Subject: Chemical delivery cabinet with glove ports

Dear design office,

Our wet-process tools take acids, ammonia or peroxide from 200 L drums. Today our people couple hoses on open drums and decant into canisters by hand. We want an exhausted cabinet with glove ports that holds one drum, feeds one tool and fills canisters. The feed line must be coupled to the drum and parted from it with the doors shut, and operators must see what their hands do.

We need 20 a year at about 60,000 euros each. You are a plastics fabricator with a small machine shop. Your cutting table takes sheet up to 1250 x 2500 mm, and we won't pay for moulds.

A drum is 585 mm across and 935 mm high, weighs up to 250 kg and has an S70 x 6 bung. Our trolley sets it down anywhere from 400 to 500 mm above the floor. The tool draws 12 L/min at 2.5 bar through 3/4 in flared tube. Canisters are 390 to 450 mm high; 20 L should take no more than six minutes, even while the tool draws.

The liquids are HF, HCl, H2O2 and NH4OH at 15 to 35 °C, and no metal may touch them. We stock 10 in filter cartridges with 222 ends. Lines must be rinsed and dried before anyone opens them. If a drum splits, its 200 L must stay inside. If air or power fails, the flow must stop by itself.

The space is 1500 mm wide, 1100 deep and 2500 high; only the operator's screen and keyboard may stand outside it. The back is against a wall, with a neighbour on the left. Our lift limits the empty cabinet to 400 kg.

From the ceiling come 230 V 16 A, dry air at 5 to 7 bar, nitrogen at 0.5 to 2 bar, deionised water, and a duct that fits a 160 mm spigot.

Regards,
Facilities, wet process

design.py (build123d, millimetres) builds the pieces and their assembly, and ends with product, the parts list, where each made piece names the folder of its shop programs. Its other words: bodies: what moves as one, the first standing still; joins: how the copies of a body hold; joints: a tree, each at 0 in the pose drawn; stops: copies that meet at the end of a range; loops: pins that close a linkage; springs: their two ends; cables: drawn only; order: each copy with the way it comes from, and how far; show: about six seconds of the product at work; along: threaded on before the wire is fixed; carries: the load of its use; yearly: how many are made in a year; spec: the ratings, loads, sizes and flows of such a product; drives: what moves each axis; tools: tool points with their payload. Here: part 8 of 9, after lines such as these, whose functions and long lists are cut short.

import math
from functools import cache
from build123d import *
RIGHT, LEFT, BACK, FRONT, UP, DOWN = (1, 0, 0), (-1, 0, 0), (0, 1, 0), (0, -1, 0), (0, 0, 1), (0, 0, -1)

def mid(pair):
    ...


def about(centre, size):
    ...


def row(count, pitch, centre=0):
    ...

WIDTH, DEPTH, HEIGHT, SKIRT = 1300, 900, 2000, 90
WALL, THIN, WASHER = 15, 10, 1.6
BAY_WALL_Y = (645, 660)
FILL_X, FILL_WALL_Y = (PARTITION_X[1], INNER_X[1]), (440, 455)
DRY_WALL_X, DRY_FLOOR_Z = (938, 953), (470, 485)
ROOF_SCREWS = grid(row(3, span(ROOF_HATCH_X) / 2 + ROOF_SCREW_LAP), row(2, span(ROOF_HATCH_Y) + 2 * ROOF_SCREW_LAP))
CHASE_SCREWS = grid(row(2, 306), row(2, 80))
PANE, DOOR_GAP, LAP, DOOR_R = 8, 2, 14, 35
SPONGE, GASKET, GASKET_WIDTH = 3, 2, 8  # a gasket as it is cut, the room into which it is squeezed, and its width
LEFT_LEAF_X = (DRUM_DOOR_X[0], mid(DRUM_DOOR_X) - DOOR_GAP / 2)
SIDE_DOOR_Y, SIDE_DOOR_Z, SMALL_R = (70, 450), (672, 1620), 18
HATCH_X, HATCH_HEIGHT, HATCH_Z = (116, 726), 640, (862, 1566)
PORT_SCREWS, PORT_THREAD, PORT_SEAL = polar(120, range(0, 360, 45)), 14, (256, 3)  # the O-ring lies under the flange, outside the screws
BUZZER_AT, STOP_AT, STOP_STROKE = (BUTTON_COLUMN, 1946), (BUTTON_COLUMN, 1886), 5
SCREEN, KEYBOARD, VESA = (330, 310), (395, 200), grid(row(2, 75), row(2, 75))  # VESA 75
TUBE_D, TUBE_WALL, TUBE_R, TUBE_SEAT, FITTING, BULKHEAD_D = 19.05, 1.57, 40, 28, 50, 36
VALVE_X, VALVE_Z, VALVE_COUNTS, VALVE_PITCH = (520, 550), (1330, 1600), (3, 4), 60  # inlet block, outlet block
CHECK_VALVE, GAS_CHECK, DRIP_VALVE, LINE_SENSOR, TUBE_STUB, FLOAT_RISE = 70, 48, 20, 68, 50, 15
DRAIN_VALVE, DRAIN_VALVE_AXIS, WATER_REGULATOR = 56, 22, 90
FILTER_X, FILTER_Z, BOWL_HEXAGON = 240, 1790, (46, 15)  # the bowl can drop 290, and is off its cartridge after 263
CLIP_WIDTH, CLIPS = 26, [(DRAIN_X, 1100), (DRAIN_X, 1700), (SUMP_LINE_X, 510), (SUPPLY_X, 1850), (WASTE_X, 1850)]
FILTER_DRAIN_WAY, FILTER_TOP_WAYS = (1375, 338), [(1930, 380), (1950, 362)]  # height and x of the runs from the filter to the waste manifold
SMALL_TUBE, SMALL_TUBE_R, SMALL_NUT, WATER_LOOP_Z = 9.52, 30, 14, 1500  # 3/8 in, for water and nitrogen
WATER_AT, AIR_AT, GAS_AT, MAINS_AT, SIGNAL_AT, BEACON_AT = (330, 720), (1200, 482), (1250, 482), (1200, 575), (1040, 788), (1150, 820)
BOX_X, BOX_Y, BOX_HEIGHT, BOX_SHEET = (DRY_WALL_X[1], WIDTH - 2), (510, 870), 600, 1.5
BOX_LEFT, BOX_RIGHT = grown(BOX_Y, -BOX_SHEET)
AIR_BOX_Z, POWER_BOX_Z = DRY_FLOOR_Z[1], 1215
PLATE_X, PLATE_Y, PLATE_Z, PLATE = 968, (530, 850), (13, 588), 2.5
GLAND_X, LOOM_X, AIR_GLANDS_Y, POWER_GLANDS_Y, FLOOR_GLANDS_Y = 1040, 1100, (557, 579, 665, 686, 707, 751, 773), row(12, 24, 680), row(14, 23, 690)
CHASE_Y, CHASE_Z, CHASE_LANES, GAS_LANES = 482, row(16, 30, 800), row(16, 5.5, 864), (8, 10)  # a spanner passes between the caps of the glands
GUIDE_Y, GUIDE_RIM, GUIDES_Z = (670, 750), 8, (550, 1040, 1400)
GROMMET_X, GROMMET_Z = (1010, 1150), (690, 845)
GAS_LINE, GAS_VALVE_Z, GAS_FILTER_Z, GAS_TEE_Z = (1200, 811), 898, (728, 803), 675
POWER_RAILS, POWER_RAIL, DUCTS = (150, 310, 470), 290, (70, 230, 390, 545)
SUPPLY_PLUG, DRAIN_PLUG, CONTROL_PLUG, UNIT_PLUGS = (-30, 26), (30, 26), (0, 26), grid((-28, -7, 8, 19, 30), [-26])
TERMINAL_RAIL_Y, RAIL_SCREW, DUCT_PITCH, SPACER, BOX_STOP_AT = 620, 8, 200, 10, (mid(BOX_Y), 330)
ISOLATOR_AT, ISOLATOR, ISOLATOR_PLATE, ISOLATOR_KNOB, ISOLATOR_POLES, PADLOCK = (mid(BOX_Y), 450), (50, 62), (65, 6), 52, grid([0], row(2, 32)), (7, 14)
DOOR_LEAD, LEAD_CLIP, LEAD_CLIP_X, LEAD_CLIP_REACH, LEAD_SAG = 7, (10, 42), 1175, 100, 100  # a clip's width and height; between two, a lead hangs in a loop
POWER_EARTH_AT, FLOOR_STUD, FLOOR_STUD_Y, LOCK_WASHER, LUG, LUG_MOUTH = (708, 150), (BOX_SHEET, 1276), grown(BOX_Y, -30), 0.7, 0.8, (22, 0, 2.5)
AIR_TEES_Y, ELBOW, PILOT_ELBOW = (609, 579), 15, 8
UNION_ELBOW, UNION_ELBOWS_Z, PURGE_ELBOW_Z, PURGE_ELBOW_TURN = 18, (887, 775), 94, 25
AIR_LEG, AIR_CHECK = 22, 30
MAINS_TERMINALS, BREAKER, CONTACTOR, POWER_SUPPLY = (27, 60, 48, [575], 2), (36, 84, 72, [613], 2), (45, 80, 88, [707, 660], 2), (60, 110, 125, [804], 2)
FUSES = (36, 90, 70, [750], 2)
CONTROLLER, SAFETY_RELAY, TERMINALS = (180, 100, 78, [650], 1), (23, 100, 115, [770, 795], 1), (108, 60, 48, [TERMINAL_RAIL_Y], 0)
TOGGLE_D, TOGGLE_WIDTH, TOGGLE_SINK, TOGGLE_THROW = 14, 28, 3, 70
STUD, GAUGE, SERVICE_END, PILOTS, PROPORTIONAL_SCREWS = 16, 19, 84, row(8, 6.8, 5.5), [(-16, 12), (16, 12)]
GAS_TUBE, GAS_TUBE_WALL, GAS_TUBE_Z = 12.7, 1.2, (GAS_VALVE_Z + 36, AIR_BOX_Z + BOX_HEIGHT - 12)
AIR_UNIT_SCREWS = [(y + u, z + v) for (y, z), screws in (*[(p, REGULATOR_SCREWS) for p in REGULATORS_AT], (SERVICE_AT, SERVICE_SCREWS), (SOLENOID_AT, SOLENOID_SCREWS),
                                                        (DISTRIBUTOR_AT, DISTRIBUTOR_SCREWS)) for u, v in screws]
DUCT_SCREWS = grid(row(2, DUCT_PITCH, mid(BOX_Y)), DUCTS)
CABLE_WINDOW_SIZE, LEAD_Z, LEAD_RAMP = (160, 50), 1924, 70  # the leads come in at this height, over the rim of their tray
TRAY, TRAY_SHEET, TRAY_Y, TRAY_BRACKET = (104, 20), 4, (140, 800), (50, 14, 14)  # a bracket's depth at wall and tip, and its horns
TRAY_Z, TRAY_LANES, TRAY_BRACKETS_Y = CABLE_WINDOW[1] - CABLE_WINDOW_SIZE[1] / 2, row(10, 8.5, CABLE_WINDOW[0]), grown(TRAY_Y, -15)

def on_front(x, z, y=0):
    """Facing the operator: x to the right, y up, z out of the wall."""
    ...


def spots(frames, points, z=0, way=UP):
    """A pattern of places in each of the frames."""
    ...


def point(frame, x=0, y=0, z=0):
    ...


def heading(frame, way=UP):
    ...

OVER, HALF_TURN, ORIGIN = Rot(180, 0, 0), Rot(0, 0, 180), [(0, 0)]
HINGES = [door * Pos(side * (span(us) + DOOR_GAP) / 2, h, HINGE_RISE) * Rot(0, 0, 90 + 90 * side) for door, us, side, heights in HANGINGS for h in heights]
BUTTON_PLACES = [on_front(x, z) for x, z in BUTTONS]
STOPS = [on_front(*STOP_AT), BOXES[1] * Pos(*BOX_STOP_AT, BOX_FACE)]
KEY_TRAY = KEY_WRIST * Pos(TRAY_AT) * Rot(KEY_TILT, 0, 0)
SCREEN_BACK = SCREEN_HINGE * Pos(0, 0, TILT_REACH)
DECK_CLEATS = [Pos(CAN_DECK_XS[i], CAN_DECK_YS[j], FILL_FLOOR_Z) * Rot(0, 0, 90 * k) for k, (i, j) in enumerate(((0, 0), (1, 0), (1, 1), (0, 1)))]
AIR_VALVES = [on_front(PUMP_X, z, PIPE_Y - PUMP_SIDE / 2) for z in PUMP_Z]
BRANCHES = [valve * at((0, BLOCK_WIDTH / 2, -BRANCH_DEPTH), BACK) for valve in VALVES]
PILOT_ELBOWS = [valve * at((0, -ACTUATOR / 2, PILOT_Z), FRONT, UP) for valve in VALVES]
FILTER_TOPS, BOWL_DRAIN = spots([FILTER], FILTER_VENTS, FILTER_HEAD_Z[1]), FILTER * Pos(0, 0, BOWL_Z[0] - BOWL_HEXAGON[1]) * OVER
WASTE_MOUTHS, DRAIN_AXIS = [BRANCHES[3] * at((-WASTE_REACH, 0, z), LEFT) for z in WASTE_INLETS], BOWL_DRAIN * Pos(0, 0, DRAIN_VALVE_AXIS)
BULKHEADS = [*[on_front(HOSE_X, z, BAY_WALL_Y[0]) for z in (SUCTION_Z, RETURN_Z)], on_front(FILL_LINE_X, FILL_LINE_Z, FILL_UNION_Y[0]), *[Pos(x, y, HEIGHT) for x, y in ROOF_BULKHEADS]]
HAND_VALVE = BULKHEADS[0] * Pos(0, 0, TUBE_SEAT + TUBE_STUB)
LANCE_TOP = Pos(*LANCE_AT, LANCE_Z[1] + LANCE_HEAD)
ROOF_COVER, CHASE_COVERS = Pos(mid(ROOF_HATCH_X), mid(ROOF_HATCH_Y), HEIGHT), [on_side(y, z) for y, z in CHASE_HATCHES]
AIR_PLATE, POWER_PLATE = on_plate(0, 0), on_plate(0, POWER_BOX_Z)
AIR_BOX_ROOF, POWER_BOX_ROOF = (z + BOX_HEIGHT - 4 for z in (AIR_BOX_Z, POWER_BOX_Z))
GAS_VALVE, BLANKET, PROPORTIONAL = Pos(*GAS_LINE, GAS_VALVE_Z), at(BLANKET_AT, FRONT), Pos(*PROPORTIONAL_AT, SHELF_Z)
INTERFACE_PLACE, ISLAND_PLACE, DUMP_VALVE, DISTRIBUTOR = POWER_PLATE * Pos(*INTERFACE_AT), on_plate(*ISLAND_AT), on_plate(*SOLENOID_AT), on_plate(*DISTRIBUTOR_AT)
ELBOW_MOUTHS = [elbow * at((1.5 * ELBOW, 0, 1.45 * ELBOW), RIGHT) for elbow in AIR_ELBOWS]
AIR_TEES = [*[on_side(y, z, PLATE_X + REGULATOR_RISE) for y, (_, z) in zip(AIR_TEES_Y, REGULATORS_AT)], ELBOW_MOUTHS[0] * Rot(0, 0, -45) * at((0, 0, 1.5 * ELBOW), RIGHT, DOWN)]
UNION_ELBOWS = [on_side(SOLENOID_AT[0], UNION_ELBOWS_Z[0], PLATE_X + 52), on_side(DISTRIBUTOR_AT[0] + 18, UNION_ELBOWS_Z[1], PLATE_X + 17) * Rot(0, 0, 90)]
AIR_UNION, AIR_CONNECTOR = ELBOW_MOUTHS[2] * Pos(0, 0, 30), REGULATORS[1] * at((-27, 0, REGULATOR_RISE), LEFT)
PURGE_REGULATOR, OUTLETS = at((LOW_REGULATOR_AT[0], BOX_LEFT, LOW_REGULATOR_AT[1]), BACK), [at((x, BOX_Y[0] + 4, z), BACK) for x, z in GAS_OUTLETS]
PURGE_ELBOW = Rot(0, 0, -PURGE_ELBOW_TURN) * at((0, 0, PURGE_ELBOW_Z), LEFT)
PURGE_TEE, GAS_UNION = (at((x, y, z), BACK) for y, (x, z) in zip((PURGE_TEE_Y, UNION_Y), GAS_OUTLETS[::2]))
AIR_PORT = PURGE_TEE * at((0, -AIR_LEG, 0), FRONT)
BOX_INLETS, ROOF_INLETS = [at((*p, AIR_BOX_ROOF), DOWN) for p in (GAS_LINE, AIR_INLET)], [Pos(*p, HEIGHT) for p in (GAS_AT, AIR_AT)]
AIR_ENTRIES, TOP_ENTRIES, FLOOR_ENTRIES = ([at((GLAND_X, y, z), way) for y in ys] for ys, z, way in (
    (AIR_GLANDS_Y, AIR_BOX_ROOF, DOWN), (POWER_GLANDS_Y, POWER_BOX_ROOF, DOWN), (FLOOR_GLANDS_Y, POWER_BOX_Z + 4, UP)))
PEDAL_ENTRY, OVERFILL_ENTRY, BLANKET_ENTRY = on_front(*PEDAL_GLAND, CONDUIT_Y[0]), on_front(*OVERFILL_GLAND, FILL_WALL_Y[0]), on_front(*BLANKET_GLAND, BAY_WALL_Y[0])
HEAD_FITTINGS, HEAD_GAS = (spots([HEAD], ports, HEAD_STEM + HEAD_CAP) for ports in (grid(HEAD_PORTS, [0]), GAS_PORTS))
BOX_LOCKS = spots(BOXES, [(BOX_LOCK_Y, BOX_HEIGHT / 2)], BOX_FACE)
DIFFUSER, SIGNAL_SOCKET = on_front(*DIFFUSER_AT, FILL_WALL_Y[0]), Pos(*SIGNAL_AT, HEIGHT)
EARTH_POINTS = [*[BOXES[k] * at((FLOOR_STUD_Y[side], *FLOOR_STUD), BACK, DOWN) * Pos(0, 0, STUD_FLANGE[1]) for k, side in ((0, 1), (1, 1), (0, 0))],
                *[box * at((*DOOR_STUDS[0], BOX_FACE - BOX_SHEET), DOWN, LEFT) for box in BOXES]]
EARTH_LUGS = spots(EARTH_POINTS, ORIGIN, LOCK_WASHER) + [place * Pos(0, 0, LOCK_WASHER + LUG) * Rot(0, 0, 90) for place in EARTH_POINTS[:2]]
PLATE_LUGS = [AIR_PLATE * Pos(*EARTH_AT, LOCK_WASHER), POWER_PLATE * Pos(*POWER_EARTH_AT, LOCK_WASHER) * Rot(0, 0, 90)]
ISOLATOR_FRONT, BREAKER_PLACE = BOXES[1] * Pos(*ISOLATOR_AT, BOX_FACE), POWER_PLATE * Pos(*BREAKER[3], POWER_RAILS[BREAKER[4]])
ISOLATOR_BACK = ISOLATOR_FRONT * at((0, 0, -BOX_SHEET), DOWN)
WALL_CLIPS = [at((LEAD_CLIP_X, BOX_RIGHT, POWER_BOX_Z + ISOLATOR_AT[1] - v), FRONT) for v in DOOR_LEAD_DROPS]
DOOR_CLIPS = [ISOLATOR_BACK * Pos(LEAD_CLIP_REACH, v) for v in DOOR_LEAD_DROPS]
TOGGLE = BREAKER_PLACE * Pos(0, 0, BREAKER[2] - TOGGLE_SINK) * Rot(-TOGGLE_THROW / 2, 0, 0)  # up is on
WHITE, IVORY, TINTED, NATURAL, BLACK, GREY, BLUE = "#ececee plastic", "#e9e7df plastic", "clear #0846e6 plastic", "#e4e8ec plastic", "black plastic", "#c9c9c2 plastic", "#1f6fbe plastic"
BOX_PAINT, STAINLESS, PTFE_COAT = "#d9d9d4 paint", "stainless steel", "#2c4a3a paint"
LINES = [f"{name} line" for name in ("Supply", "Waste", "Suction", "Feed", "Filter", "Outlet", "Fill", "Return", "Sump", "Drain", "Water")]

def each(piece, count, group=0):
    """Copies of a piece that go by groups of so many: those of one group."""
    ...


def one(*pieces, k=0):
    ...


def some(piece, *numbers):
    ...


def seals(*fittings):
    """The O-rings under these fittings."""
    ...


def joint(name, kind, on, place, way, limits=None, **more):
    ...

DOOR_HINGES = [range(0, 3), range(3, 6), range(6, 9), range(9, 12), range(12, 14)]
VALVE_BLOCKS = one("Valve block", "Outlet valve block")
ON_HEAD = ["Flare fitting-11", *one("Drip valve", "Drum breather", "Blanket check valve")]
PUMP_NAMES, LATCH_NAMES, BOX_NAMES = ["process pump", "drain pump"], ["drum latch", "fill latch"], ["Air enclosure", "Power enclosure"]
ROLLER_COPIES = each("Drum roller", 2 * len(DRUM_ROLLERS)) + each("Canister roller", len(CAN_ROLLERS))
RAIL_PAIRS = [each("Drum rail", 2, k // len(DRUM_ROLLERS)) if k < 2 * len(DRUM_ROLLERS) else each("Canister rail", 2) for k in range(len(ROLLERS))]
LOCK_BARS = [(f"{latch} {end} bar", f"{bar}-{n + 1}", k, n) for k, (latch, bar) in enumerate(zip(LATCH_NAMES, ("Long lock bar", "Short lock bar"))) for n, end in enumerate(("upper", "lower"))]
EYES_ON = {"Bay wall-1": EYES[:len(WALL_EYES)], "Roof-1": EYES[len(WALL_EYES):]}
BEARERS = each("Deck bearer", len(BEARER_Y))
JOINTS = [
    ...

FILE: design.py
    *[joint(f"{box.lower()} lock", "hinge", f"{box.lower()} door", place, UP, (0, 90), holds_by=one(f"{box} door", f"{box} lock"))
      for box, place in zip(BOX_NAMES, BOX_LOCKS)],
    *[joint(name, "slide", on, STOPS[k], DOWN, (0, STOP_STROKE), holds_by=one("Emergency stop shroud", "Emergency stop button", k=k))
      for k, (name, on) in enumerate((("front stop", "frame"), ("side stop", "power enclosure door")))],
    joint("isolator", "hinge", "power enclosure door", ISOLATOR_FRONT, UP, (0, 90), holds_by=one("Isolator collar", "Isolator lever")),
    joint("circuit breaker", "hinge", "frame", TOGGLE, RIGHT, (0, TOGGLE_THROW), holds_by=one("Circuit breaker", "Circuit breaker lever")),
]


# ---- Order of assembly

OUT, SIDEWAYS = (0, -1000, 0), (500, 0, 0)


def put(what, way=None, travel=60):
    return {"put": [what] if isinstance(what, str) else what, **({"from": list(way), "travel": travel} if way else {})}


def bring(what, *moves):
    """Straight moves, from the place outward."""
    return {**put(what), "path": [list(move) for move in moves]}


def laid(what, how="threaded"):
    return {**put(what), "in_place": how}


def group(name, *steps):
    return {"group": name, "steps": list(steps)}


def ported(way, *fittings):
    """Fittings are screwed into their ports over their O-rings."""
    return [put(seals(*fittings), way), put(list(fittings), way)]


def pump_steps(k):
    def both_ends(piece, count=1, travel=60):
        return [put(each(piece, count, 2 * k + n), way, travel) for n, way in enumerate((RIGHT, LEFT))]

    def both_faces(piece, count):
        return [put(each(piece, count, 2 * k + n), way) for n, way in enumerate((UP, DOWN))]

    balls = each("Check ball", 4, k)
    return group(PUMP_NAMES[k], put(one("Pump shaft", k=k)), laid(one("Shaft seal", k=k), "opened"),
                 group(f"centre block {k + 1}", put(one("Pump centre block", k=k)), put(one("Shaft bush", k=k), RIGHT), put(one("Bush ring", k=k), LEFT)), put(f"@centre block {k + 1}", RIGHT, 110),
                 *both_ends("Inner piston"), *both_ends("Hub seal"), *both_ends("Diaphragm seal"), *both_ends("Backup diaphragm"), *both_ends("Pump diaphragm"),
                 *both_ends("Outer piston"), *both_ends("Pump head"), *both_ends("End plate"),
                 put(each("Pump tie rod", 4, k), RIGHT, 240), *both_ends("Tie washer", 4), *both_ends("Tie nut", 4),
                 *both_faces("Manifold seal", 2), put(balls[::2], DOWN), put(balls[1::2], UP), put(one("Suction manifold", k=k), DOWN), put(one("Discharge manifold", k=k), UP),
                 *both_faces("Manifold strap", 2), put(each("Manifold rod", 4, k), UP, 290), *both_faces("Manifold washer", 4), *both_faces("Disc spring stack", 4), *both_faces("Manifold nut", 4),
                 put(each("Air way seal", 2, k), FRONT), put(one("Pump air valve", k=k), FRONT), put(each("Air valve screw", 4, k), FRONT),
                 put(one("Foot plate", k=k), BACK), put(each("Foot plate screw", 2, k), BACK),
                 *ported(RIGHT, *one("Flare fitting", k=2 * k)), *ported((LEFT, RIGHT)[k], *one("Flare fitting", k=2 * k + 1)))


def block_steps(k, name, base, branches, sensor):
    def all_of(piece, count=1):
        return [copy for n in range(VALVE_COUNTS[k]) for copy in each(piece, count, sum(VALVE_COUNTS[:k]) + n)]

    return group(name, put(all_of("Valve piston")), laid(all_of("Stem seal"), "opened"), laid(all_of("Piston seal"), "opened"), put(all_of("Valve cylinder"), BACK),
                 put(all_of("Valve membrane"), BACK), put(all_of("Valve poppet"), BACK), put(all_of("Rim seal"), BACK), put(VALVE_BLOCKS[k], BACK), put(base, BACK),
                 put(all_of("Valve spring"), FRONT), put(all_of("Valve cap"), FRONT), put(all_of("Valve washer", 4), FRONT), put(all_of("Valve disc stack", 4), FRONT),
                 put(all_of("Valve screw", 4), FRONT, 190), put(all_of("Pilot elbow"), DOWN),
                 *ported(UP, *branches), *ported(RIGHT, f"Flare fitting-{8 + k}"), *ported(LEFT, sensor))


def deck_steps(name, rollers, way):
    back, (first, second) = tuple(-c for c in way), RAIL_PAIRS[rollers[0]]
    return group(name, put([ROLLER_COPIES[k] for k in rollers]), put([f"Roller bush-{2 * k + 1}" for k in rollers], back), put([f"Roller bush-{2 * k + 2}" for k in rollers], way),
                 put([f"Roller axle-{k + 1}" for k in rollers], way, 420), put(first, back), put(second, way))


def vent_steps(k):
    return [put(one("Vent frame", "Switch actuator", k=k), BACK), put(one("Vent plate", k=k) + each("Actuator screw", 2, k), BACK)]


def port_steps(k, hand):
    return [put(one("Port seal", k=k), FRONT), put(one("Port ring", k=k), FRONT, 100), put(one("Port clamp ring", k=k), BACK, 80),
            put(each("Port screw", len(PORT_SCREWS), k), BACK, 80), put(hand, BACK, 120), laid(each("Cuff ring", 2, k), "opened")]


def latch_steps(k):
    return [put(one("Latch ring", k=k), FRONT), put(each("Latch screw", 3, k), BACK), group(f"knob {k + 1}", put(one("Latch knob", k=k)), laid(one("Knob seal", k=k), "opened")),
            put(f"@knob {k + 1}", FRONT), put(one("Latch crank", k=k), BACK), put(each("Crank screw", 2, k), BACK)]


def lock_steps(k, outward, inward):
    return [put(one("Cam lock case", "Cam lock spindle", k=k), outward), *[put(copy, inward) for copy in one("Cam lock nut", "Lock cam", "Lock cam screw", k=k)]]


def hooked(door, edge, angle, *moves):
    """A door goes in with its closing edge first, and swings home about it."""
    return {**bring(f"@{door}", *moves), "turn": {"at": [*edge, 0], "axis": list(UP), "angle": angle}}


def bar_steps(number, *moves):
    """A lock bar goes on its hung door from inside, with its guides."""
    name, bar, _, lower = LOCK_BARS[number]
    return [group(name, put(bar), put(each("Bar guide", 2, number), DOWN if lower else UP, 620)), bring(f"@{name}", *moves)]


def earth_steps(k, *moves):
    lugs = each("Earth lug", len(EARTH_LUGS))[k::len(EARTH_POINTS)]
    return [bring(copy, *moves) for copy in (*one("Earth washer", k=k), *lugs, *one("Earth nut", k=k))]


def vesa_steps(k, plate, way):
    """Each screw comes along the back of the plate from its nearer edge, by the way given or against it."""
    return [bring(screw, heading(plate, (0, 0, -14)), heading(plate, (math.copysign(300 * way[0], u), math.copysign(300 * way[1], v), 0))) for screw, (u, v) in zip(each("VESA screw", 4, k), VESA)]


def hinge_parts(doors, piece, count=1):
    return [copy for door in doors for k in DOOR_HINGES[door] for copy in each(piece, count, k)]


def hinge_steps(door, outward=FRONT, inward=BACK):
    """The hinges are bolted to a pane on the bench."""
    return [put(hinge_parts([door], "Hinge door leaf") + hinge_parts([door], "Hinge frame leaf"), outward), put(hinge_parts([door], "Hinge bolt", 2), outward),
            put(hinge_parts([door], "Hinge nut", 2), inward), put(hinge_parts([door], "Hinge cover"), outward)]


def hanging_steps(doors, *moves):
    return [bring(hinge_parts(doors, "Hinge screw", 2), *moves), bring([f"Hinge cover-{len(HINGES) + k + 1}" for door in doors for k in DOOR_HINGES[door]], *moves)]


BOX_GLANDS = each("Enclosure gland", len(AIR_ENTRIES + TOP_ENTRIES + FLOOR_ENTRIES))
HATCH_EDGE = (HATCH_X[1] - 1, BAY_WALL_Y[0] + PANE + GASKET)
ORDER = [
    # The shell is welded on trestles, without the frame. Each outer wall is welded to the sump floor from underneath and from inside, ahead of what covers that seam
    put("Sump floor-1"), put("Well tube-1", DOWN), put("Well floor-1", DOWN),
    put("Recess back-1", UP), put(one("Recess side", "Recess cheek"), FRONT, 300), put("Fill floor-1", UP), put(each("Deck cleat", len(DECK_CLEATS)), UP), put("Fill wall-1", BACK, 500),
    group("lance arm", put("Lance arm-1"), put("Lance gusset-1", DOWN)), put("@lance arm", FRONT, 500),
    put([*one("Fill ceiling", "Purge diffuser"), "Wall gland-24"], FRONT, 500), put(some("Wall gland", 19, 20, 21, 22), UP, 320),
    put("Dry wall-1", BACK, 500), bring(each("Tube guide", len(GUIDES_Z)), (-10, 0, 0), (0, 300, 0)),
    put("Right wall-1", RIGHT), put(some("Wall gland", 25, 26), RIGHT), put("Rear wall-2", BACK), put("Rear wall-1", BACK),
    put("Dry floor-1", UP, 1600), put(one("Box block", "Box post"), UP, 1600), put("Box shelf-1", UP, 900), put("Pedal conduit-1", FRONT, 500),
    bring(each("Tray bracket", 2), (-10, 0, 0), (0, 0, 200)), put("Cable tray-1", FRONT, 820), put("Front wall-1", FRONT), put("Front stile-1", FRONT),
    group("partition", put("Partition-1"), put("Union bracket-1", RIGHT)), put("@partition", LEFT, 950),
    put(one("Backboard", "Sump bracket"), LEFT, 950), bring(each("Tube clip", len(CLIPS)), (0, -10, 0), (-950, 0, 0)),
    group("front bearer", put(BEARERS[0]), put("Chock pocket-1", FRONT)), put("@front bearer", LEFT, 820),
    group("bay wall", put("Bay wall-1"), put(["Drum stop-1", "Tube gland-3"], FRONT), put(EYES_ON["Bay wall-1"], BACK)), put("@bay wall", LEFT, 820), put(BEARERS[1:], LEFT, 820),
    group("left wall", put("Left wall-1"), put(one("Parking socket", "Insert holder"), RIGHT)), put("@left wall", LEFT, 150),
    # After the water test it is lowered onto the frame
    group("base frame", put(each("Frame runner", 3)), put(each("Long cross tube", 4) + each("Short cross tube", 2), UP), put(each("Foot pad", 6), DOWN),
          put(each("Foot nut", 6), DOWN), put(each("Levelling foot", 6), DOWN, 80)), put("@base frame", DOWN, 100), put(each("Frame cleat", 8), DOWN, 200),
    # The glands of the chase are reached through the opening for the air enclosure; their tubes and leads are drawn and sealed before that goes in
    bring(each("Wall gland", len(CHASE_Z) - len(GAS_LANES)) + each("Tube gland", len(GAS_LANES)), (20, 0, 0), (0, 200, 0), SIDEWAYS),
    bring("Canister sensor-1", (0, 200, 0), SIDEWAYS), bring(some("Wall gland", 15, 16, 17, 18), (100, 0, 0), (0, 0, 200)), bring("Wall gland-23", (0, -40, 0), (0, 0, -260), OUT),
    group("roof", put("Roof-1"), put(EYES_ON["Roof-1"], DOWN)), put("@roof", UP, 120), put(one("Exhaust collar", "Signal socket"), UP),
    put("Throttle bearing-1", RIGHT), put("Throttle bearing-2", LEFT), put("Throttle spindle-1", RIGHT, 200), bring("Throttle blade-1", (0, 4, 0), (0, 0, 160)), put("Throttle lever-1", RIGHT), put("Throttle screw-1", RIGHT),
    # Wet side, through the service hatches
    bring(one("Float switch", "Float", "Leak sensor"), (0, 0, 460), (-150, 0, 0), OUT), bring("Drum sensor-1", (0, 40, 0), (0, 0, 150), OUT), bring("Exhaust sensor-1", (0, 0, -300), (-100, 0, 0), OUT),
    bring(some("Bulkhead union", 1, 2), (0, -100, 0), (-100, 0, 0), OUT), bring("Bulkhead union-3", (0, -100, 0), (100, 0, 0), OUT), put(["Bulkhead union-5", "Water inlet-1"], UP, 200),
    group("damper", put("Damper body-1"), put("Damper membrane-1", UP), put("Diaphragm seal-5", UP), put("Damper dome-1", UP), put("End plate-5", DOWN), put(each("Damper rod", 4), UP, 150),
          *[put(each(piece, 4, n), way) for piece in ("Tie washer", "Tie nut") for n, way in ((4, DOWN), (5, UP))],
          *ported(UP, "Charge valve-1"), *ported(LEFT, "Flare fitting-5"), *ported(RIGHT, "Close coupling-1"), put("Foot plate-3", BACK), put(each("Foot plate screw", 2, 2), BACK)),
    bring("@damper", (0, 0, -120), OUT), *[bring(each(f"Backboard {piece}", 2, 2), (0, -34, 0), (0, 0, -140), OUT) for piece in ("washer", "screw")],
    pump_steps(1), bring("@drain pump", (0, 0, 60), OUT), pump_steps(0), bring("@process pump", (25, 0, 0), OUT),  # it slides onto the stub of the damper
    *[bring(each(f"Backboard {piece}", 4), (0, -170, 0), (40, 0, 40), OUT) for piece in ("washer", "screw")],
    block_steps(0, "inlet block", "Valve base-1", [*each("Check valve", 2), "Flare fitting-10"], "Empty sensor-1"), bring("@inlet block", OUT),
    block_steps(1, "outlet block", "Outlet valve base-1", one("Waste manifold", "Supply check valve", "Fill restrictor", "Back pressure valve"), "Pressure sensor-1"), bring("@outlet block", (-40, 0, 0), OUT),
    put(each("Valve base washer", 8), FRONT, 1000), put(each("Valve base screw", 8), FRONT, 1000),
    group("filter", put("Filter bowl-1"), laid("Bowl seal-1", "opened"), put("Filter cartridge-1", UP, 290), put("Filter head-1", UP), *ported(UP, *one("Vent valve", "Relief valve")),
          *ported(DOWN, *one("Filter drain body", "Filter drain plug")), *ported(LEFT, "Flare fitting-6"), *ported(RIGHT, "Flare fitting-7")),
    bring("@filter", (20, 0, -100), OUT), *[bring(what, (0, -160, 0), (0, 0, -100), OUT) for what in ("Filter strap-1", each("Filter washer", 2), each("Filter screw", 2))],
    bring("Water regulator-1", (0, 0, -200), OUT),
    put(one(*LINES[:2]), UP, 360), put(some("Bulkhead union", 4, 6), UP, 200),  # the two straight lines drop in through the roof, ahead of their unions
    *[laid(line) for line in one(*LINES[2:])],  # the bent lines are threaded in through the hatches, and their long legs spring over the noses of their fittings
    bring(one("Hand valve body", "Hand valve plug"), (0, -100, 0), (-100, 0, 0), OUT),
    bring("Lamp-1", (0, 0, -300), OUT), bring(each("Lamp screw", 2), (0, 0, -300), OUT),
    group("drum head", put("Head stem-1"), put(one("Head nut", "Head poppet"), RIGHT, 80), put("Poppet spring-1", RIGHT), put("Snap ring-1", RIGHT), put("Head cap-1", RIGHT),
          put("Key ring-1", LEFT), laid(["Nose seal-1", *each("Barrel seal", 2)], "opened"), *ported(RIGHT, *ON_HEAD)),
    bring("@drum head", (100, 0, 0), OUT),
    group("lance", put("Lance-1"), *ported(UP, "Drip valve-2")), bring("@lance", (0, 0, 120), OUT), bring("Splash cap-1", (0, 0, -60), OUT), bring("Overfill probe-1", (0, 0, -260), OUT),
    deck_steps("left deck", range(0, 8), RIGHT), bring("@left deck", (0, 0, 120), (100, 0, 0), OUT),
    deck_steps("right deck", range(8, 16), RIGHT), bring("@right deck", (0, 0, 120), (-100, 0, 0), OUT),
    deck_steps("canister deck", range(16, 21), FRONT), bring("@canister deck", (0, 0, 100), OUT),
    # Enclosures
    *[step for box, studs in zip(BOX_NAMES, ((1, 3), (2,))) for step in (group(box.lower(), put(f"{box}-1"), bring(some("Earth stud", *studs), (0, 0, 40), SIDEWAYS)), put(f"@{box.lower()}", RIGHT, 400))],
    *[bring(each(f"Enclosure {piece}", 4)[top::2], (0, 60, 0), (0, 0, z), SIDEWAYS) for piece in ("washer", "bolt") for top, z in enumerate((40, -40))],
    *[{**bring(plate, (0, 0, 16), SIDEWAYS), "turn": {"at": [PLATE_X, mid(BOX_Y), z - 140], "axis": list(BACK), "angle": 20}} for plate, z in (("Air plate-1", AIR_BOX_Z), ("Power plate-1", POWER_BOX_Z))],
    *[bring(each("Plate nut", 8)[k::2], (30, 0, 0), (0, 0, inward), SIDEWAYS) for k, inward in enumerate((40, -40))],
    bring([*BOX_GLANDS[:-len(FLOOR_ENTRIES)], *one("Gas bulkhead", "Reducing bulkhead"), "Mains gland-2"], (0, 0, -80), SIDEWAYS), bring(BOX_GLANDS[-len(FLOOR_ENTRIES):], (0, 0, 60), SIDEWAYS),
    put(["Edge trim-1", *each("Gas outlet", 3)], BACK),
    put([*each("Short rail", 2), *each("Long rail", 2), *each("Wiring duct", 4), *each("Board spacer", 4), *one("Dump valve", "Air distributor")], RIGHT, 400),
    put(each("Pump regulator", 2) + each("Regulator knob", 2), RIGHT, 400), bring(one("Air service unit", "Air pressure switch", "Service knob", "Shut off knob"), (0, 0, 12), SIDEWAYS),
    put([*each("Rail screw", 8), *each("Unit screw", len(AIR_UNIT_SCREWS) + len(DUCT_SCREWS)), "Interface board-1"], RIGHT, 400), put(each("Board screw", 4), RIGHT, 400),
    *[put(each(f"Plate earth {piece}", 2), RIGHT, 400) for piece in ("washer", "lug", "screw")],
    *[step for k in range(3) for step in earth_steps(k, (0, 0, 40), SIDEWAYS)],
    put(["Valve island-1", *each("Pilot solenoid", 8)], RIGHT, 400),
    put([*one("Mains terminal block", "Circuit breaker", "Circuit breaker lever", "Power supply", "Fuse unit", "Controller", "Terminal row"), *each("Contactor", 2), *each("Safety relay", 2)], RIGHT, 400),
    put([*each("Small gauge", 2), *each("Small dial", 2), *each("Small needle", 2), *one("Main gauge", "Main dial", "Main needle")], RIGHT, 400),
    bring([*some("Air elbow", 1, 3), "Small air elbow-1"], (0, 12, 0), SIDEWAYS), bring(["Air elbow-2", *one("Air connector", "Stud tee")], (0, -12, 0), SIDEWAYS),
    put([*one("Air tee", "Reducing tee", "Air union"), *each("Union elbow", 2)], RIGHT, 400),
    group("shelf", put("Shelf top-1"), put("Shelf back-1", DOWN), put("Shelf gusset-1", DOWN), put("Proportional regulator-1", UP), put(each("Regulator screw", 2), DOWN)),
    bring("@shelf", (0, 30, 0), SIDEWAYS), bring("Purge regulator-1", (0, 30, 0), SIDEWAYS), put(each("Stud nut", 4), BACK),
    group("blanket regulator", put("Blanket bracket-1"), put("Blanket regulator-1", BACK), put("Blanket nut-1", FRONT), put("Blanket knob-1", FRONT), put("Blanket web-1", BACK), put("Blanket wall plate-1", BACK)),
    bring("@blanket regulator", (0, -20, 0), SIDEWAYS), bring(some("Stud nut", 5, 6), (0, -30, 0), (0, 0, 30), SIDEWAYS),
    put("Gas tube-1", DOWN), put(one("Gas valve", "Gas valve handle"), DOWN), put("Gas filter-1", DOWN), put("Gas cross-1", DOWN), put("Gauge guard-1", FRONT), put(one("Gas gauge", "Gas dial", "Gas pointer", "Gas needle"), RIGHT, 100),
    bring(each("Outlet tube", 3), (0, 25, 0), SIDEWAYS), bring(one("Purge tee", "Gas union"), (0, 25, 0), SIDEWAYS), bring("Air check valve-1", (0, 0, 15), SIDEWAYS),
    group("air door", put(one("Air enclosure door", "Air enclosure lock")), *earth_steps(3, (-60, 0, 0))), put("@air door", RIGHT),
    bring(each("Lead clip", len(WALL_CLIPS)), (0, -30, 0), SIDEWAYS),
    group("power door", put(one("Power enclosure door", "Power enclosure lock")), put(one("Emergency stop shroud", "Emergency stop button", k=1), RIGHT), put("Button nut-9", LEFT),
          put(one("Isolator collar", "Isolator lever"), RIGHT), put(["Isolator-1", *each("Lead clip", len(DOOR_CLIPS), 1)], LEFT), *earth_steps(4, (-60, 0, 0))), put("@power door", RIGHT, 80),
    # Controls
    put([*each("Button body", 6), *one("Off button", "On button", "Reset button", "Service lamp", "Fault lamp", "Ready lamp", "Buzzer", "Emergency stop shroud", "Emergency stop button")], FRONT),

    *[bring(some("Button nut", *nuts), (0, 60, 0), (-aside, 0, 20), (0, 200, 0), (0, 0, 400)) for nuts, aside in (((1, 2, 3, 7, 8), 200), ((4, 5, 6), 70))],
    put(one("Exhaust display", "Display window"), FRONT, 80),
    *[bring(what, (0, 60, 0), (0, 0, -120), OUT) for what in (each("Door switch", 3), each("Switch screw", 6))], put("Door switch-4", LEFT), put(each("Switch screw", 2, 3), LEFT),
    put([*one("Beacon base", "Green tier", "Blue tier", "Yellow tier", "Red tier", "Mains gland"), *some("Gas bulkhead", 2, 3)], UP, 150),
    group("roof cover", put("Roof cover-1"), put("Roof gasket-1", DOWN)), put("@roof cover", UP), put(each("Roof screw", len(ROOF_SCREWS)), UP),
    put(each("Chase cover", len(CHASE_COVERS)), RIGHT), put(each("Chase screw", len(CHASE_COVERS) * len(CHASE_SCREWS)), RIGHT),
    put(each("Backing plate", 2), LEFT), put(one("Keyboard mount", "Keyboard link", "Keyboard riser", "Keyboard tray"), RIGHT, 100),
    put(one("Screen mount", "Screen link", "Screen knuckle", "Screen bracket"), RIGHT, 100), put(each("Mount screw", 4), RIGHT, 40.5),
    put(one("Keyboard", "Trackball"), heading(KEY_TRAY)), *vesa_steps(0, KEY_TRAY, RIGHT),
    put(one("Screen", "Screen glass"), heading(SCREEN_BACK)), *vesa_steps(1, SCREEN_BACK, BACK),
    put(one("Pedal base", "Pedal hood", "Pedal switch", "Pedal treadle"), FRONT, 400),
    # Doors
    group("upper hatch", put("Service panel-1"), put("Hatch gasket-2", BACK), put(each("Handle", 2, 1), FRONT), put(each("Handle screw", 4, 1), BACK), *lock_steps(2, FRONT, BACK),
          *[step for k in (3, 4) for step in lock_steps(k, FRONT, BACK)[:2]]),
    hooked("upper hatch", HATCH_EDGE, 3, (-20, 0, 0), (0, -60, 0), (20, 0, -200), OUT),
    *[bring(f"{piece}-{n}", (0, 25, 0), (40, 0, -drop), OUT) for n, drop in ((5, 800), (4, 400)) for piece in ("Lock cam", "Lock cam screw")],
    group("lower hatch", put("Service hatch-1"), *hinge_steps(4), put("Hatch gasket-1", BACK), put("Handle-2", FRONT), put(each("Handle screw", 2, 1), BACK), *lock_steps(1, FRONT, BACK)),
    hooked("lower hatch", HATCH_EDGE, 3, (-20, 0, 0), (0, -60, 0), (0, 0, -20), OUT), *hanging_steps((4,), (0, -60, 0), (20, 0, -140), OUT),
    group("drum insert", put("Drum insert-1"), put("Dip tube-1", DOWN), put("Insert pin-1", UP, 80), laid("Bung seal-1", "opened")), bring("@drum insert", (0, 0, 40), (120, 0, 0), OUT),
    group("right leaf", put("Right leaf-1"), *hinge_steps(1), put("Drum door gasket-2", BACK), *latch_steps(0), *vent_steps(1), *port_steps(1, "Right glove-1")), put("@right leaf", FRONT, 400),
    *bar_steps(0, (0, 14, 0), (0, 0, -40), (-200, 0, 0), OUT), *bar_steps(1, (0, 11, 0), (0, 0, 40), (-200, 0, 0), OUT), bring("Drum chock-1", (0, 0, 190), (-150, 0, 0), OUT),
    group("astragal", put("Astragal-1"), put("Astragal core-1", BACK), put("Astragal cover-1", BACK), put("Meeting gasket-1", FRONT)),
    group("left leaf", put("Left leaf-1"), *hinge_steps(0), put("Drum door gasket-1", BACK), put("@astragal", BACK), *vent_steps(0), put("Handle-1", FRONT), put(each("Handle screw", 2), BACK), *port_steps(0, "Left glove-1")),
    hooked("left leaf", (LEFT_LEAF_X[1], PANE), 8, (-25, 0, 0), (0, -400, 0)),
    group("fill door", put("Fill door-1"), *hinge_steps(2), put("Fill door gasket-1", BACK), *latch_steps(1), *vent_steps(2)), put("@fill door", FRONT, 400), *hanging_steps((0, 1, 2), (0, -60, 0)),
    *bar_steps(2, (0, 80, 0), (0, 0, -460), SIDEWAYS), *bar_steps(3, (0, 7.6, 0), (0, 0, 30), (0, 72, 0), SIDEWAYS),
    bring("Thumb screw-1", (0, -20, 0), (0, 0, -150), (200, 0, 0)),
    group("side door", put("Side door-1"), *hinge_steps(3, RIGHT, LEFT), put(one("Side door gasket", "Door tag"), LEFT), *lock_steps(0, RIGHT, LEFT)),
    hooked("side door", (WIDTH - PANE - GASKET, SIDE_DOOR_Y[0] + 1), -3, (0, 20, 0), (60, 0, 0)), *hanging_steps((3,), (60, 0, 0)),
]


# ---- Cables and hoses. A mark is a body, a point, and the way in which the line runs there.

def out_of(place, x=0, y=0, z=0, way=UP, body="frame"):
    return [body, point(place, x, y, z), heading(place, way)]


def into(place, x=0, y=0, z=0, way=UP, body="frame"):
    return out_of(place, x, y, z, tuple(-c for c in way), body)


def mark(where, way):
    return ["frame", [round(c, 2) for c in where], [round(c, 4) for c in Vector(way).normalized()]]


def legs(start, axes, *values, r=40):
    """From a mark on, along one axis at a time, with bends of radius r as far as the legs leave room."""
    corners, marks = [Vector(start[1])], [start]
    for axis, value in zip(axes, values):
        corners.append(Vector([value if a == axis else c for a, c in zip("xyz", corners[-1])]))
    runs = [b - a for a, b in zip(corners, corners[1:])]
    room = [run.length / (2.05 if 0 < k < len(runs) - 1 else 1.05) for k, run in enumerate(runs)]
    for k, corner in enumerate(corners[1:-1]):
        marks += [mark(corner + run.normalized() * s * min(r, *room[k:k + 2]), run) for s, run in zip((-1, 1), runs[k:k + 2])]
    return [*marks, mark(corners[-1], runs[-1])]


def cable(d, finish, *marks):
    """The line passes smoothly through a bare point among its marks."""
    places = [Vector(m if isinstance(m, tuple) else m[1]) for m in marks]
    ways = [(b - a).normalized() for a, b in zip(places, places[1:])]
    return {"d": d, "finish": finish, "through": [mark(m, ways[k - 1] + ways[k]) if isinstance(m, tuple) else m for k, m in enumerate(marks)]}


def terminal(unit, number, upper, copy=0):
    """The face of a terminal of a rail unit, counted from the left."""
    width, height, depth, places, rail = unit
    return POWER_PLATE * Pos(places[copy] + row(int(width / 9), 9)[number], POWER_RAILS[rail] + row(2, 0.78 * height)[upper], 0.7 * depth - 3)


def link(d, finish, first, second, rise):
    """A lead that arches from one face to another beside it."""
    a, b = (Vector(point(place, z=rise)) for place in (first, second))
    return cable(d, finish, out_of(first), mark((a + b) / 2, b - a), into(second))


def ducted(lane, d, finish, first, second):
    """From a face into the nearest duct, along it, and up or down beside the rails to the duct of the other face."""
    def half(place):
        x, _, z = point(place)
        return place, max(x + 25, PLATE_X + 56), min((POWER_BOX_Z + duct for duct in DUCTS), key=lambda duct: abs(duct - z)) + row(3, 6)[lane % 3]

    ends, floor = [half(first), half(second)], PLATE_X + 12 + 6 * (lane // 3)
    level = mid([z for _, _, z in ends])
    meeting = [mid((point(first)[1], point(second)[1]))] if level == ends[0][2] else [PLATE_Y[1] - 6 * (lane % 3), level]
    there, back = (legs(out_of(place), "xzxyz", x, z, floor, *meeting, r=3 * d) for place, x, z in ends)
    return cable(d, finish, *there, *[mark(where, -Vector(way)) for _, where, way in back[-2::-1]])


def to_waste(start, z, x, mouth):
    """From a valve on the filter across at the height z, and upright at x to a branch of the waste manifold."""
    there = legs(start, "zx", z, x, r=SMALL_TUBE_R)[:-1]
    back = legs(out_of(mouth, z=-SMALL_NUT), "xzx", x, z, FILTER_X, r=SMALL_TUBE_R)[:-1]
    return cable(SMALL_TUBE, PFA, *there, *[mark(where, -Vector(way)) for _, where, way in reversed(back)])


def from_lug(lug, body="frame"):
    return out_of(lug, *LUG_MOUTH, RIGHT, body)


def to_lug(lug, body="frame"):
    return into(lug, *LUG_MOUTH, RIGHT, body)


def to_chase(start, axes, *values, k):
    """Along the wet side to lane k, and through its gland into the dry chase."""
    return legs(start, axes + "xzyx", *values, CHASE_LANES[k], CHASE_Z[k], CHASE_Y, DRY_WALL_X[1] + 30)


def by_grommet(k):
    return mark((GROMMET_X[0] + 45 + 7 * k, BOX_Y[0], GROMMET_Z[0] + 16 + 9 * k), BACK)


def to_island(k, port):
    return [by_grommet(k), (1035 - 2 * port, 565 + 5 * port, 770 + 6 * k), into(ISLAND_PLACE, PILOTS[port], -24, 30, FRONT)]


def sensor_lead(n, start, axes, *values):
    k = len(CHASE_Z) - 1 - n
    return cable(4.5, LEAD, *to_chase(start, axes, *values, k=k), mark((GLAND_X + 7 * n, CHASE_Y, CHASE_Z[k] + 60), UP), *from_below(n, (GLAND_X + 7 * n, CHASE_Y)))


def from_below(n, *chase, entry=None):
    """Up the chase, if it comes that way, and through the floor of the electric enclosure to terminal n of the 24 V row."""
    way_in = FLOOR_ENTRIES[entry or n]
    return [*[mark((*place, AIR_BOX_ROOF), UP) for place in chase], out_of(way_in, z=-20), out_of(way_in, z=50), into(terminal(TERMINALS, n, 0))]


def to_outlet(k, outlet):
    """From gland k along the fill wall, and round into a gas outlet."""
    x, _, z = point(outlet)
    return [mark((GLAND_X, GAS_CHASE_Y, CHASE_Z[k]), RIGHT), *legs(mark((x - 40, GAS_CHASE_Y, z), RIGHT), "xy", x, point(outlet, z=-6)[1], r=SMALL_TUBE_R)]


def to_isolator(start, pole):
    """A flexible mains lead, in front of the 24 V loom, to the switch on the door. It is clamped on both sides of its loop at the hinge."""
    end, door, (width, height) = ISOLATOR_BACK * Pos(*ISOLATOR_POLES[pole], ISOLATOR[1] - 5), "power enclosure door", LEAD_CLIP
    loop = [tuple(point(WALL_CLIPS[pole], x, -share * LEAD_SAG, height)) for x, share in zip(row(3, 30, 58), (0.6, 1, 0.6))]
    return cable(DOOR_LEAD, LIVE, *legs(out_of(start), "xy", LOOM_X + 30, 740), *[out_of(WALL_CLIPS[pole], x, 0, height, RIGHT) for x in about(0, width)], *loop,
                 *[out_of(DOOR_CLIPS[pole], -x, 0, height, LEFT, door) for x in about(0, width)], out_of(end, 30, 0, 35, LEFT, door), into(end, body=door))


def to_door_stop(start):
    """The flexible lead to the emergency stop on the door. Its loop hangs between two clamps, under those of the mains."""
    door, (width, height), r = "power enclosure door", LEAD_CLIP, 30
    loop = [out_of(WALL_CLIPS[-1], x, rise - LEAD_SAG, height, way) for x, rise, way in zip(row(3, r, 2 * r), (r, 0, r), (FRONT, RIGHT, BACK))]
    return cable(DOOR_LEAD, LEAD, out_of(start), *[out_of(WALL_CLIPS[-1], x, 0, height, RIGHT) for x in about(0, width)], *loop,
                 *[out_of(DOOR_CLIPS[-1], -x, 0, height, LEFT, door) for x in about(0, width)], out_of(STOPS[1], r, 0, -46 - r, LEFT, door), out_of(STOPS[1], z=-46, body=door))


def from_above(n, start, axes, *values, to):
    """Down into lane n of the tray, along it, in through the roof of the electric enclosure, and down beside its plate."""
    lane, y, floor, r = TRAY_LANES[n], POWER_GLANDS_Y[n], TRAY_Z + TRAY_SHEET + 3.3, 25
    way_in = legs(start, axes + "xy", *values, lane, y, r=r)[:-1]
    way_out = legs(mark((lane, y - r - 2, LEAD_Z), BACK), "yxz", y, GLAND_X, POWER_BOX_ROOF, r=r)[:-1]
    lying = [mark((lane, end[1][1] + ramp, floor), BACK) for end, ramp in ((way_in[-1], LEAD_RAMP), (way_out[0], -LEAD_RAMP))]
    return way_in + lying + way_out + down_the_plate(n, to)


def down_the_plate(n, to):
    """Beside the upper rail, along the front of the units, and back into the terminal."""
    x, y, z = point(to)
    return legs(out_of(TOP_ENTRIES[n]), "zyzxyzx", POWER_BOX_ROOF - 66 + 2 * n, BOX_RIGHT - 6 - 2 * (len(TOP_ENTRIES) - 1 - n), POWER_BOX_Z + DUCTS[2] + 2 * n, LOOM_X, y, z, x, r=20)


def unit_lead(n, d, finish, *marks):
    """From the interface board down through both enclosures' glands to an air unit."""
    entry = FLOOR_ENTRIES[n + 5]
    return cable(d, finish, out_of(INTERFACE_PLACE, *UNIT_PLUGS[n - 2], SPACER + 1.6), into(entry, z=50), into(entry, z=-20), out_of(AIR_ENTRIES[n], z=-12), out_of(AIR_ENTRIES[n], z=24), *marks)


PFA, CLEAR, AIR, NAVY, LEAD, EARTH, LIVE, LOW = NATURAL, "clear plastic", "#2a8fe0 plastic", "#1c2f9c plastic", "#8c8c88 plastic", "#9ab520 plastic", "#6b4226 plastic", "#20308c plastic"
BUTTON_BACKS = spots([on_front(*BUZZER_AT), *BUTTON_PLACES], ORIGIN, -44, DOWN)
TEE_MOUTH, PILOT_SEAT = 1.4 * ELBOW, (0.5 * PILOT_ELBOW, 0, 1.45 * PILOT_ELBOW, RIGHT)
GAS_CHASE_Y = FILL_WALL_Y[1] + 7

# Supplies, all through the roof:
#   230 V 16 A by 3 x 2.5 mm2 to covered terminals of its own on the top rail, and on to the lockable isolator in the door, the B16, 30 mA breaker and the power supply.
#     Earth goes on to the end of the terminal row, and from there to both enclosures, plates and doors; the rest of that row carries only 24 V.
#     The mains stays in the electric enclosure; frame, arms and pedal are set apart from it by PP walls, and meet nothing but 24 V.
#   24 V 10 A, in twin leads, from that supply to the fuse unit. Its channels feed the controller (4 A), the sensors' terminals (1 A), both safety relays (1 A)
#     and the interface board (2 A): its driver of the drain pump through contactor 1 alone, all other solenoids through contactors 1 and 2 in series.
#   Dry air, 5 to 7 bar, to the service unit; nitrogen, 0.5 to 2 bar, to the gas valve and filter; DI water to the rinse valve.
# Loads:
#   process pump: regulator 1 and dump valve (2 W); seven liquid valves: island valves 1 to 7; drain pump: regulator 2 and island valve 8;
#   drying air: proportional regulator (3 W); lamp 8 W, stack light 4 W, screen 30 W, keyboard, buttons and buzzer: controller, each by its own cable.
#   The controller's 24 outputs: 9 solenoids, 6 lamps, 4 tiers, buzzer, bay lamp, and 3 signals to the wet tool.
# Inputs:
#   safety relay 1 drops contactor 1: both emergency stops and the exhaust sensor, by its display; safety relay 2 drops contactor 2: four door switches, float switch and drum sensor;
#     each is armed again only by the reset button, through its contactor's mirror contact, and reports its state to the controller;
#   controller: leak, canister, overfill, empty and pressure sensors and pedal by the terminal row, air pressure switch and gas gauge by the board, and the wet tool's signal cable.
#     The fill valve is open only while the pedal is down, a canister is seen and the overfill probe reports dry.
CABLES = [
    # Chemical
    cable(TUBE_D, PFA, out_of(HEAD_FITTINGS[0], z=TUBE_SEAT, body="drum head"), (340, 205, 1715), (560, 285, 1650), (720, 385, 1665), into(HAND_VALVE, z=FITTING + 14), into(HAND_VALVE, z=TUBE_SEAT + 14)),
    cable(TUBE_D, PFA, out_of(HEAD_FITTINGS[1], z=DRIP_VALVE + TUBE_SEAT, body="drum head"), (340, 255, 1735), (560, 355, 1705), (720, 470, 1720), into(BULKHEADS[1], z=FITTING), into(BULKHEADS[1], z=TUBE_SEAT)),
    cable(TUBE_D, PFA, out_of(LANCE_TOP, z=DRIP_VALVE + TUBE_SEAT, body="lance"), (1085, 110, 1600), (920, 135, 1605), into(BULKHEADS[2], z=FITTING), into(BULKHEADS[2], z=TUBE_SEAT)),
    *[to_waste(out_of(port, z=CHECK_VALVE - SMALL_NUT), *way, mouth) for port, way, mouth in zip(FILTER_TOPS, FILTER_TOP_WAYS, WASTE_MOUTHS[:0:-1])],
    to_waste(out_of(BOWL_DRAIN, z=DRAIN_VALVE - SMALL_NUT), *FILTER_DRAIN_WAY, WASTE_MOUTHS[0]),
    # Air and nitrogen from the roof
    *[cable(GAS_TUBE, finish, into(roof, z=-22), mark(point(roof, z=-780), DOWN), mark((x, 560, 1165), BACK), mark((x - across, 745, 1175), BACK), out_of(inlet, z=-36), out_of(inlet, z=-22))
      for finish, roof, inlet, x, across in zip((STAINLESS, PFA), ROOF_INLETS, BOX_INLETS, (1240, 1170), (35, 70))],
    # Air
    cable(8, PFA, out_of(BOX_INLETS[1], z=10), (1000, 825, 950), (1005, 792, 907), (1010, 769, 865), (1012, 775, 745), (1020, 796, 640), into(ELBOW_MOUTHS[3], z=-12)),
    cable(8, AIR, out_of(ELBOW_MOUTHS[2], z=-12), out_of(AIR_UNION, z=16), *[out_of(tee, 0, s * TEE_MOUTH, 0, BACK) for tee in AIR_TEES[1::-1] for s in (-1, 1)], (1000, 592, 865), into(ISLAND_PLACE, -38, -21, 22, FRONT)),
    cable(8, AIR, out_of(AIR_TEES[1], 8, way=RIGHT), into(AIR_CONNECTOR, z=2)),
    cable(8, AIR, out_of(ELBOW_MOUTHS[0], z=-12), into(AIR_TEES[2], 8, way=RIGHT)),
    cable(8, AIR, out_of(AIR_TEES[2], way=FRONT), out_of(AIR_TEES[2], 0, -TEE_MOUTH, 0, FRONT), (1030, 669, 890), (1050, 682, 975), into(DUMP_VALVE, -10, 44, 52, LEFT)),
    cable(6, AIR, out_of(AIR_TEES[2], way=BACK), out_of(AIR_TEES[2], 0, TEE_MOUTH, 0, BACK), (1036, 738, 775), (992, 758, 766), into(UNION_ELBOWS[1], y=UNION_ELBOW, way=BACK), into(UNION_ELBOWS[1], y=4, way=BACK)),
    cable(6, AIR, out_of(UNION_ELBOWS[1], 4, way=RIGHT), into(DISTRIBUTOR, 18, -22, 17, FRONT)),
    cable(6, AIR, out_of(DUMP_VALVE, 0, -44, 52, FRONT), into(UNION_ELBOWS[0], y=4, way=BACK)),
    cable(8, AIR, out_of(DUMP_VALVE, 0, -38, 58), (1065, 725, 919), (1120, 704, 890), (1190, 661, 885), (1238, 607, 900), into(PROPORTIONAL, 39, 15, 9.7, (0, 0.9, -0.44))),
    cable(6, NAVY, out_of(ELBOW_MOUTHS[1], z=-12), (1003, 760, 759), (1018, 742, 836), (1032, 696, 886), (1046, 633, 904), (1024, 584, 898), into(ISLAND_PLACE, -29, -21, 33, FRONT)),
    cable(6, NAVY, out_of(PROPORTIONAL, -30, 0, 17, LEFT), (1152, 580, 922), (1172, 612, 903), (1192, 628, 875), into(AIR_PORT, z=AIR_CHECK - 12)),
    *[cable(4, CLEAR, *to_chase(out_of(elbow, *PILOT_SEAT), "y", 678 + 8 * (k % 4), k=k), *to_island(k, k)) for k, elbow in enumerate(PILOT_ELBOWS)],
    cable(6, CLEAR, *to_chase(out_of(AIR_VALVES[1], 0, 44, 13, BACK), "z", 880, k=7), *to_island(7, 7)),
    cable(6, CLEAR, *to_chase(out_of(AIR_VALVES[0], 0, 44, 13, BACK), "z", 1090, k=9), by_grommet(8), (1040, 555, 825), mark((974, 650, 900), BACK), mark((978, 757, 905), BACK), (1001, 781, 897),
          into(UNION_ELBOWS[0], UNION_ELBOW, way=RIGHT), into(UNION_ELBOWS[0], 4, way=RIGHT)),
    # Nitrogen: to the purge regulator, the purge valve and the control compartment; to the blanket regulator and the drum head
    cable(6, CLEAR, mark((*GAS_LINE, GAS_TEE_Z - 20), DOWN), (1205, 798, 535), (1240, 760, 497), (1272, 680, 490), (1268, 585, 497), (1246, 526, 560), into(PURGE_REGULATOR, 38, 22, 27, BACK)),
    cable(6, NAVY, out_of(PURGE_REGULATOR, -36, 0, 27, LEFT), (1128, 562, 668), (1126, 620, 707), (1140, 700, 757), into(PURGE_TEE * PURGE_ELBOW, z=UNION_ELBOW), into(PURGE_TEE * PURGE_ELBOW, z=6)),
    cable(SMALL_TUBE, PFA, *to_chase(out_of(BRANCHES[1], z=CHECK_VALVE - SMALL_NUT), "zy", 1485, 712, k=GAS_LANES[0]), *to_outlet(GAS_LANES[0], OUTLETS[0])),
    cable(SMALL_TUBE, PFA, *legs(into(OUTLETS[1], z=-6), "yz", GAS_CHASE_Y, 1700, r=SMALL_TUBE_R), out_of(DIFFUSER, 0, -65, -WALL - 65, BACK), out_of(DIFFUSER, z=-WALL), out_of(DIFFUSER, z=SMALL_NUT - WALL)),
    cable(6, PFA, mark((GAS_LINE[0] - 20, GAS_LINE[1], GAS_TEE_Z), LEFT), mark((1160, 826, 655), DOWN), mark((1168, 828, 585), DOWN), (1154, 814, 563), into(BLANKET, 0, -110, -16, FRONT)),
    cable(SMALL_TUBE, PFA, out_of(BLANKET, 0, 58, 24), (1168, 712, 756), into(GAS_UNION, z=26)),
    cable(SMALL_TUBE, PFA, out_of(HEAD_GAS[1], z=GAS_CHECK - SMALL_NUT, body="drum head"), (260, 205, 1775), (350, 285, 1748), (570, 385, 1716), (720, 505, 1765),
          *to_chase(into(BLANKET_ENTRY, z=27), "y", 730, k=GAS_LANES[1]), *to_outlet(GAS_LANES[1], OUTLETS[2])),  # 19 L/min lose 20 mbar on this way
    # Mains, 24 V and earth
    cable(10.5, "black rubber", *legs(mark((*MAINS_AT, HEIGHT + 28), DOWN), "zx", point(terminal(MAINS_TERMINALS, 1, 1))[2], LOOM_X), into(terminal(MAINS_TERMINALS, 1, 1))),
    to_isolator(terminal(MAINS_TERMINALS, 1, 0), 1), to_isolator(terminal(BREAKER, 2, 1), 0), link(4.5, LOW, terminal(CONTACTOR, 2, 1), terminal(CONTACTOR, 2, 1, 1), 24),
    *[ducted(lane, *lead) for lane, lead in enumerate([
        (3, EARTH, terminal(MAINS_TERMINALS, 2, 0), terminal(TERMINALS, 10, 0)), (6, LIVE, terminal(BREAKER, 1, 0), terminal(POWER_SUPPLY, 0, 1)),
        (4.5, LOW, terminal(POWER_SUPPLY, 4, 0), terminal(FUSES, 1, 1)), (4.5, LOW, terminal(CONTACTOR, 2, 0, 1), INTERFACE_PLACE * Pos(*SUPPLY_PLUG, SPACER + 1.6)),
        (4.5, LOW, terminal(CONTACTOR, 2, 1), INTERFACE_PLACE * Pos(*DRAIN_PLUG, SPACER + 1.6)), *[(4.5, LEAD, terminal(TERMINALS, n, 1), terminal(SAFETY_RELAY, 1, 0, 1)) for n in (2, 4)],
        (4.5, LOW, terminal(FUSES, 3, 0), terminal(SAFETY_RELAY, 1, 1, 1)), (4.5, LOW, terminal(FUSES, 2, 0), terminal(TERMINALS, 8, 1)),
        (7, LEAD, terminal(CONTROLLER, 16, 0), INTERFACE_PLACE * Pos(*CONTROL_PLUG, SPACER + 1.6)), (7, LEAD, terminal(CONTROLLER, 12, 0), terminal(TERMINALS, 5, 1)),
        *[(4.5, LOW, terminal(SAFETY_RELAY, 0, 0, k), terminal(CONTACTOR, 1, 0, k)) for k in range(2)]])],
    link(4.5, LOW, terminal(FUSES, 0, 0), terminal(CONTACTOR, 2, 0), 22),  # in at the lower pole of contactor 1, across the upper poles, out at the lower pole of contactor 2
    link(4.5, LOW, terminal(FUSES, 1, 0), terminal(CONTROLLER, 19, 1), 30),
    link(4.5, LOW, terminal(SAFETY_RELAY, 1, 1, 1), terminal(SAFETY_RELAY, 1, 1), 22),
    *[link(4.5, LEAD, terminal(CONTROLLER, 19 - k, 0), terminal(SAFETY_RELAY, 0, 0, k), 45 + 10 * k) for k in range(2)],  # reset and state
    cable(3, EARTH, out_of(terminal(TERMINALS, 10, 1)), (1015, 690, 1425), to_lug(PLATE_LUGS[1])),
    cable(3, EARTH, *legs(out_of(terminal(TERMINALS, 11, 1)), "xzyx", 1090, point(EARTH_LUGS[1])[2], BOX_RIGHT - 5, 1200), to_lug(EARTH_LUGS[1])),
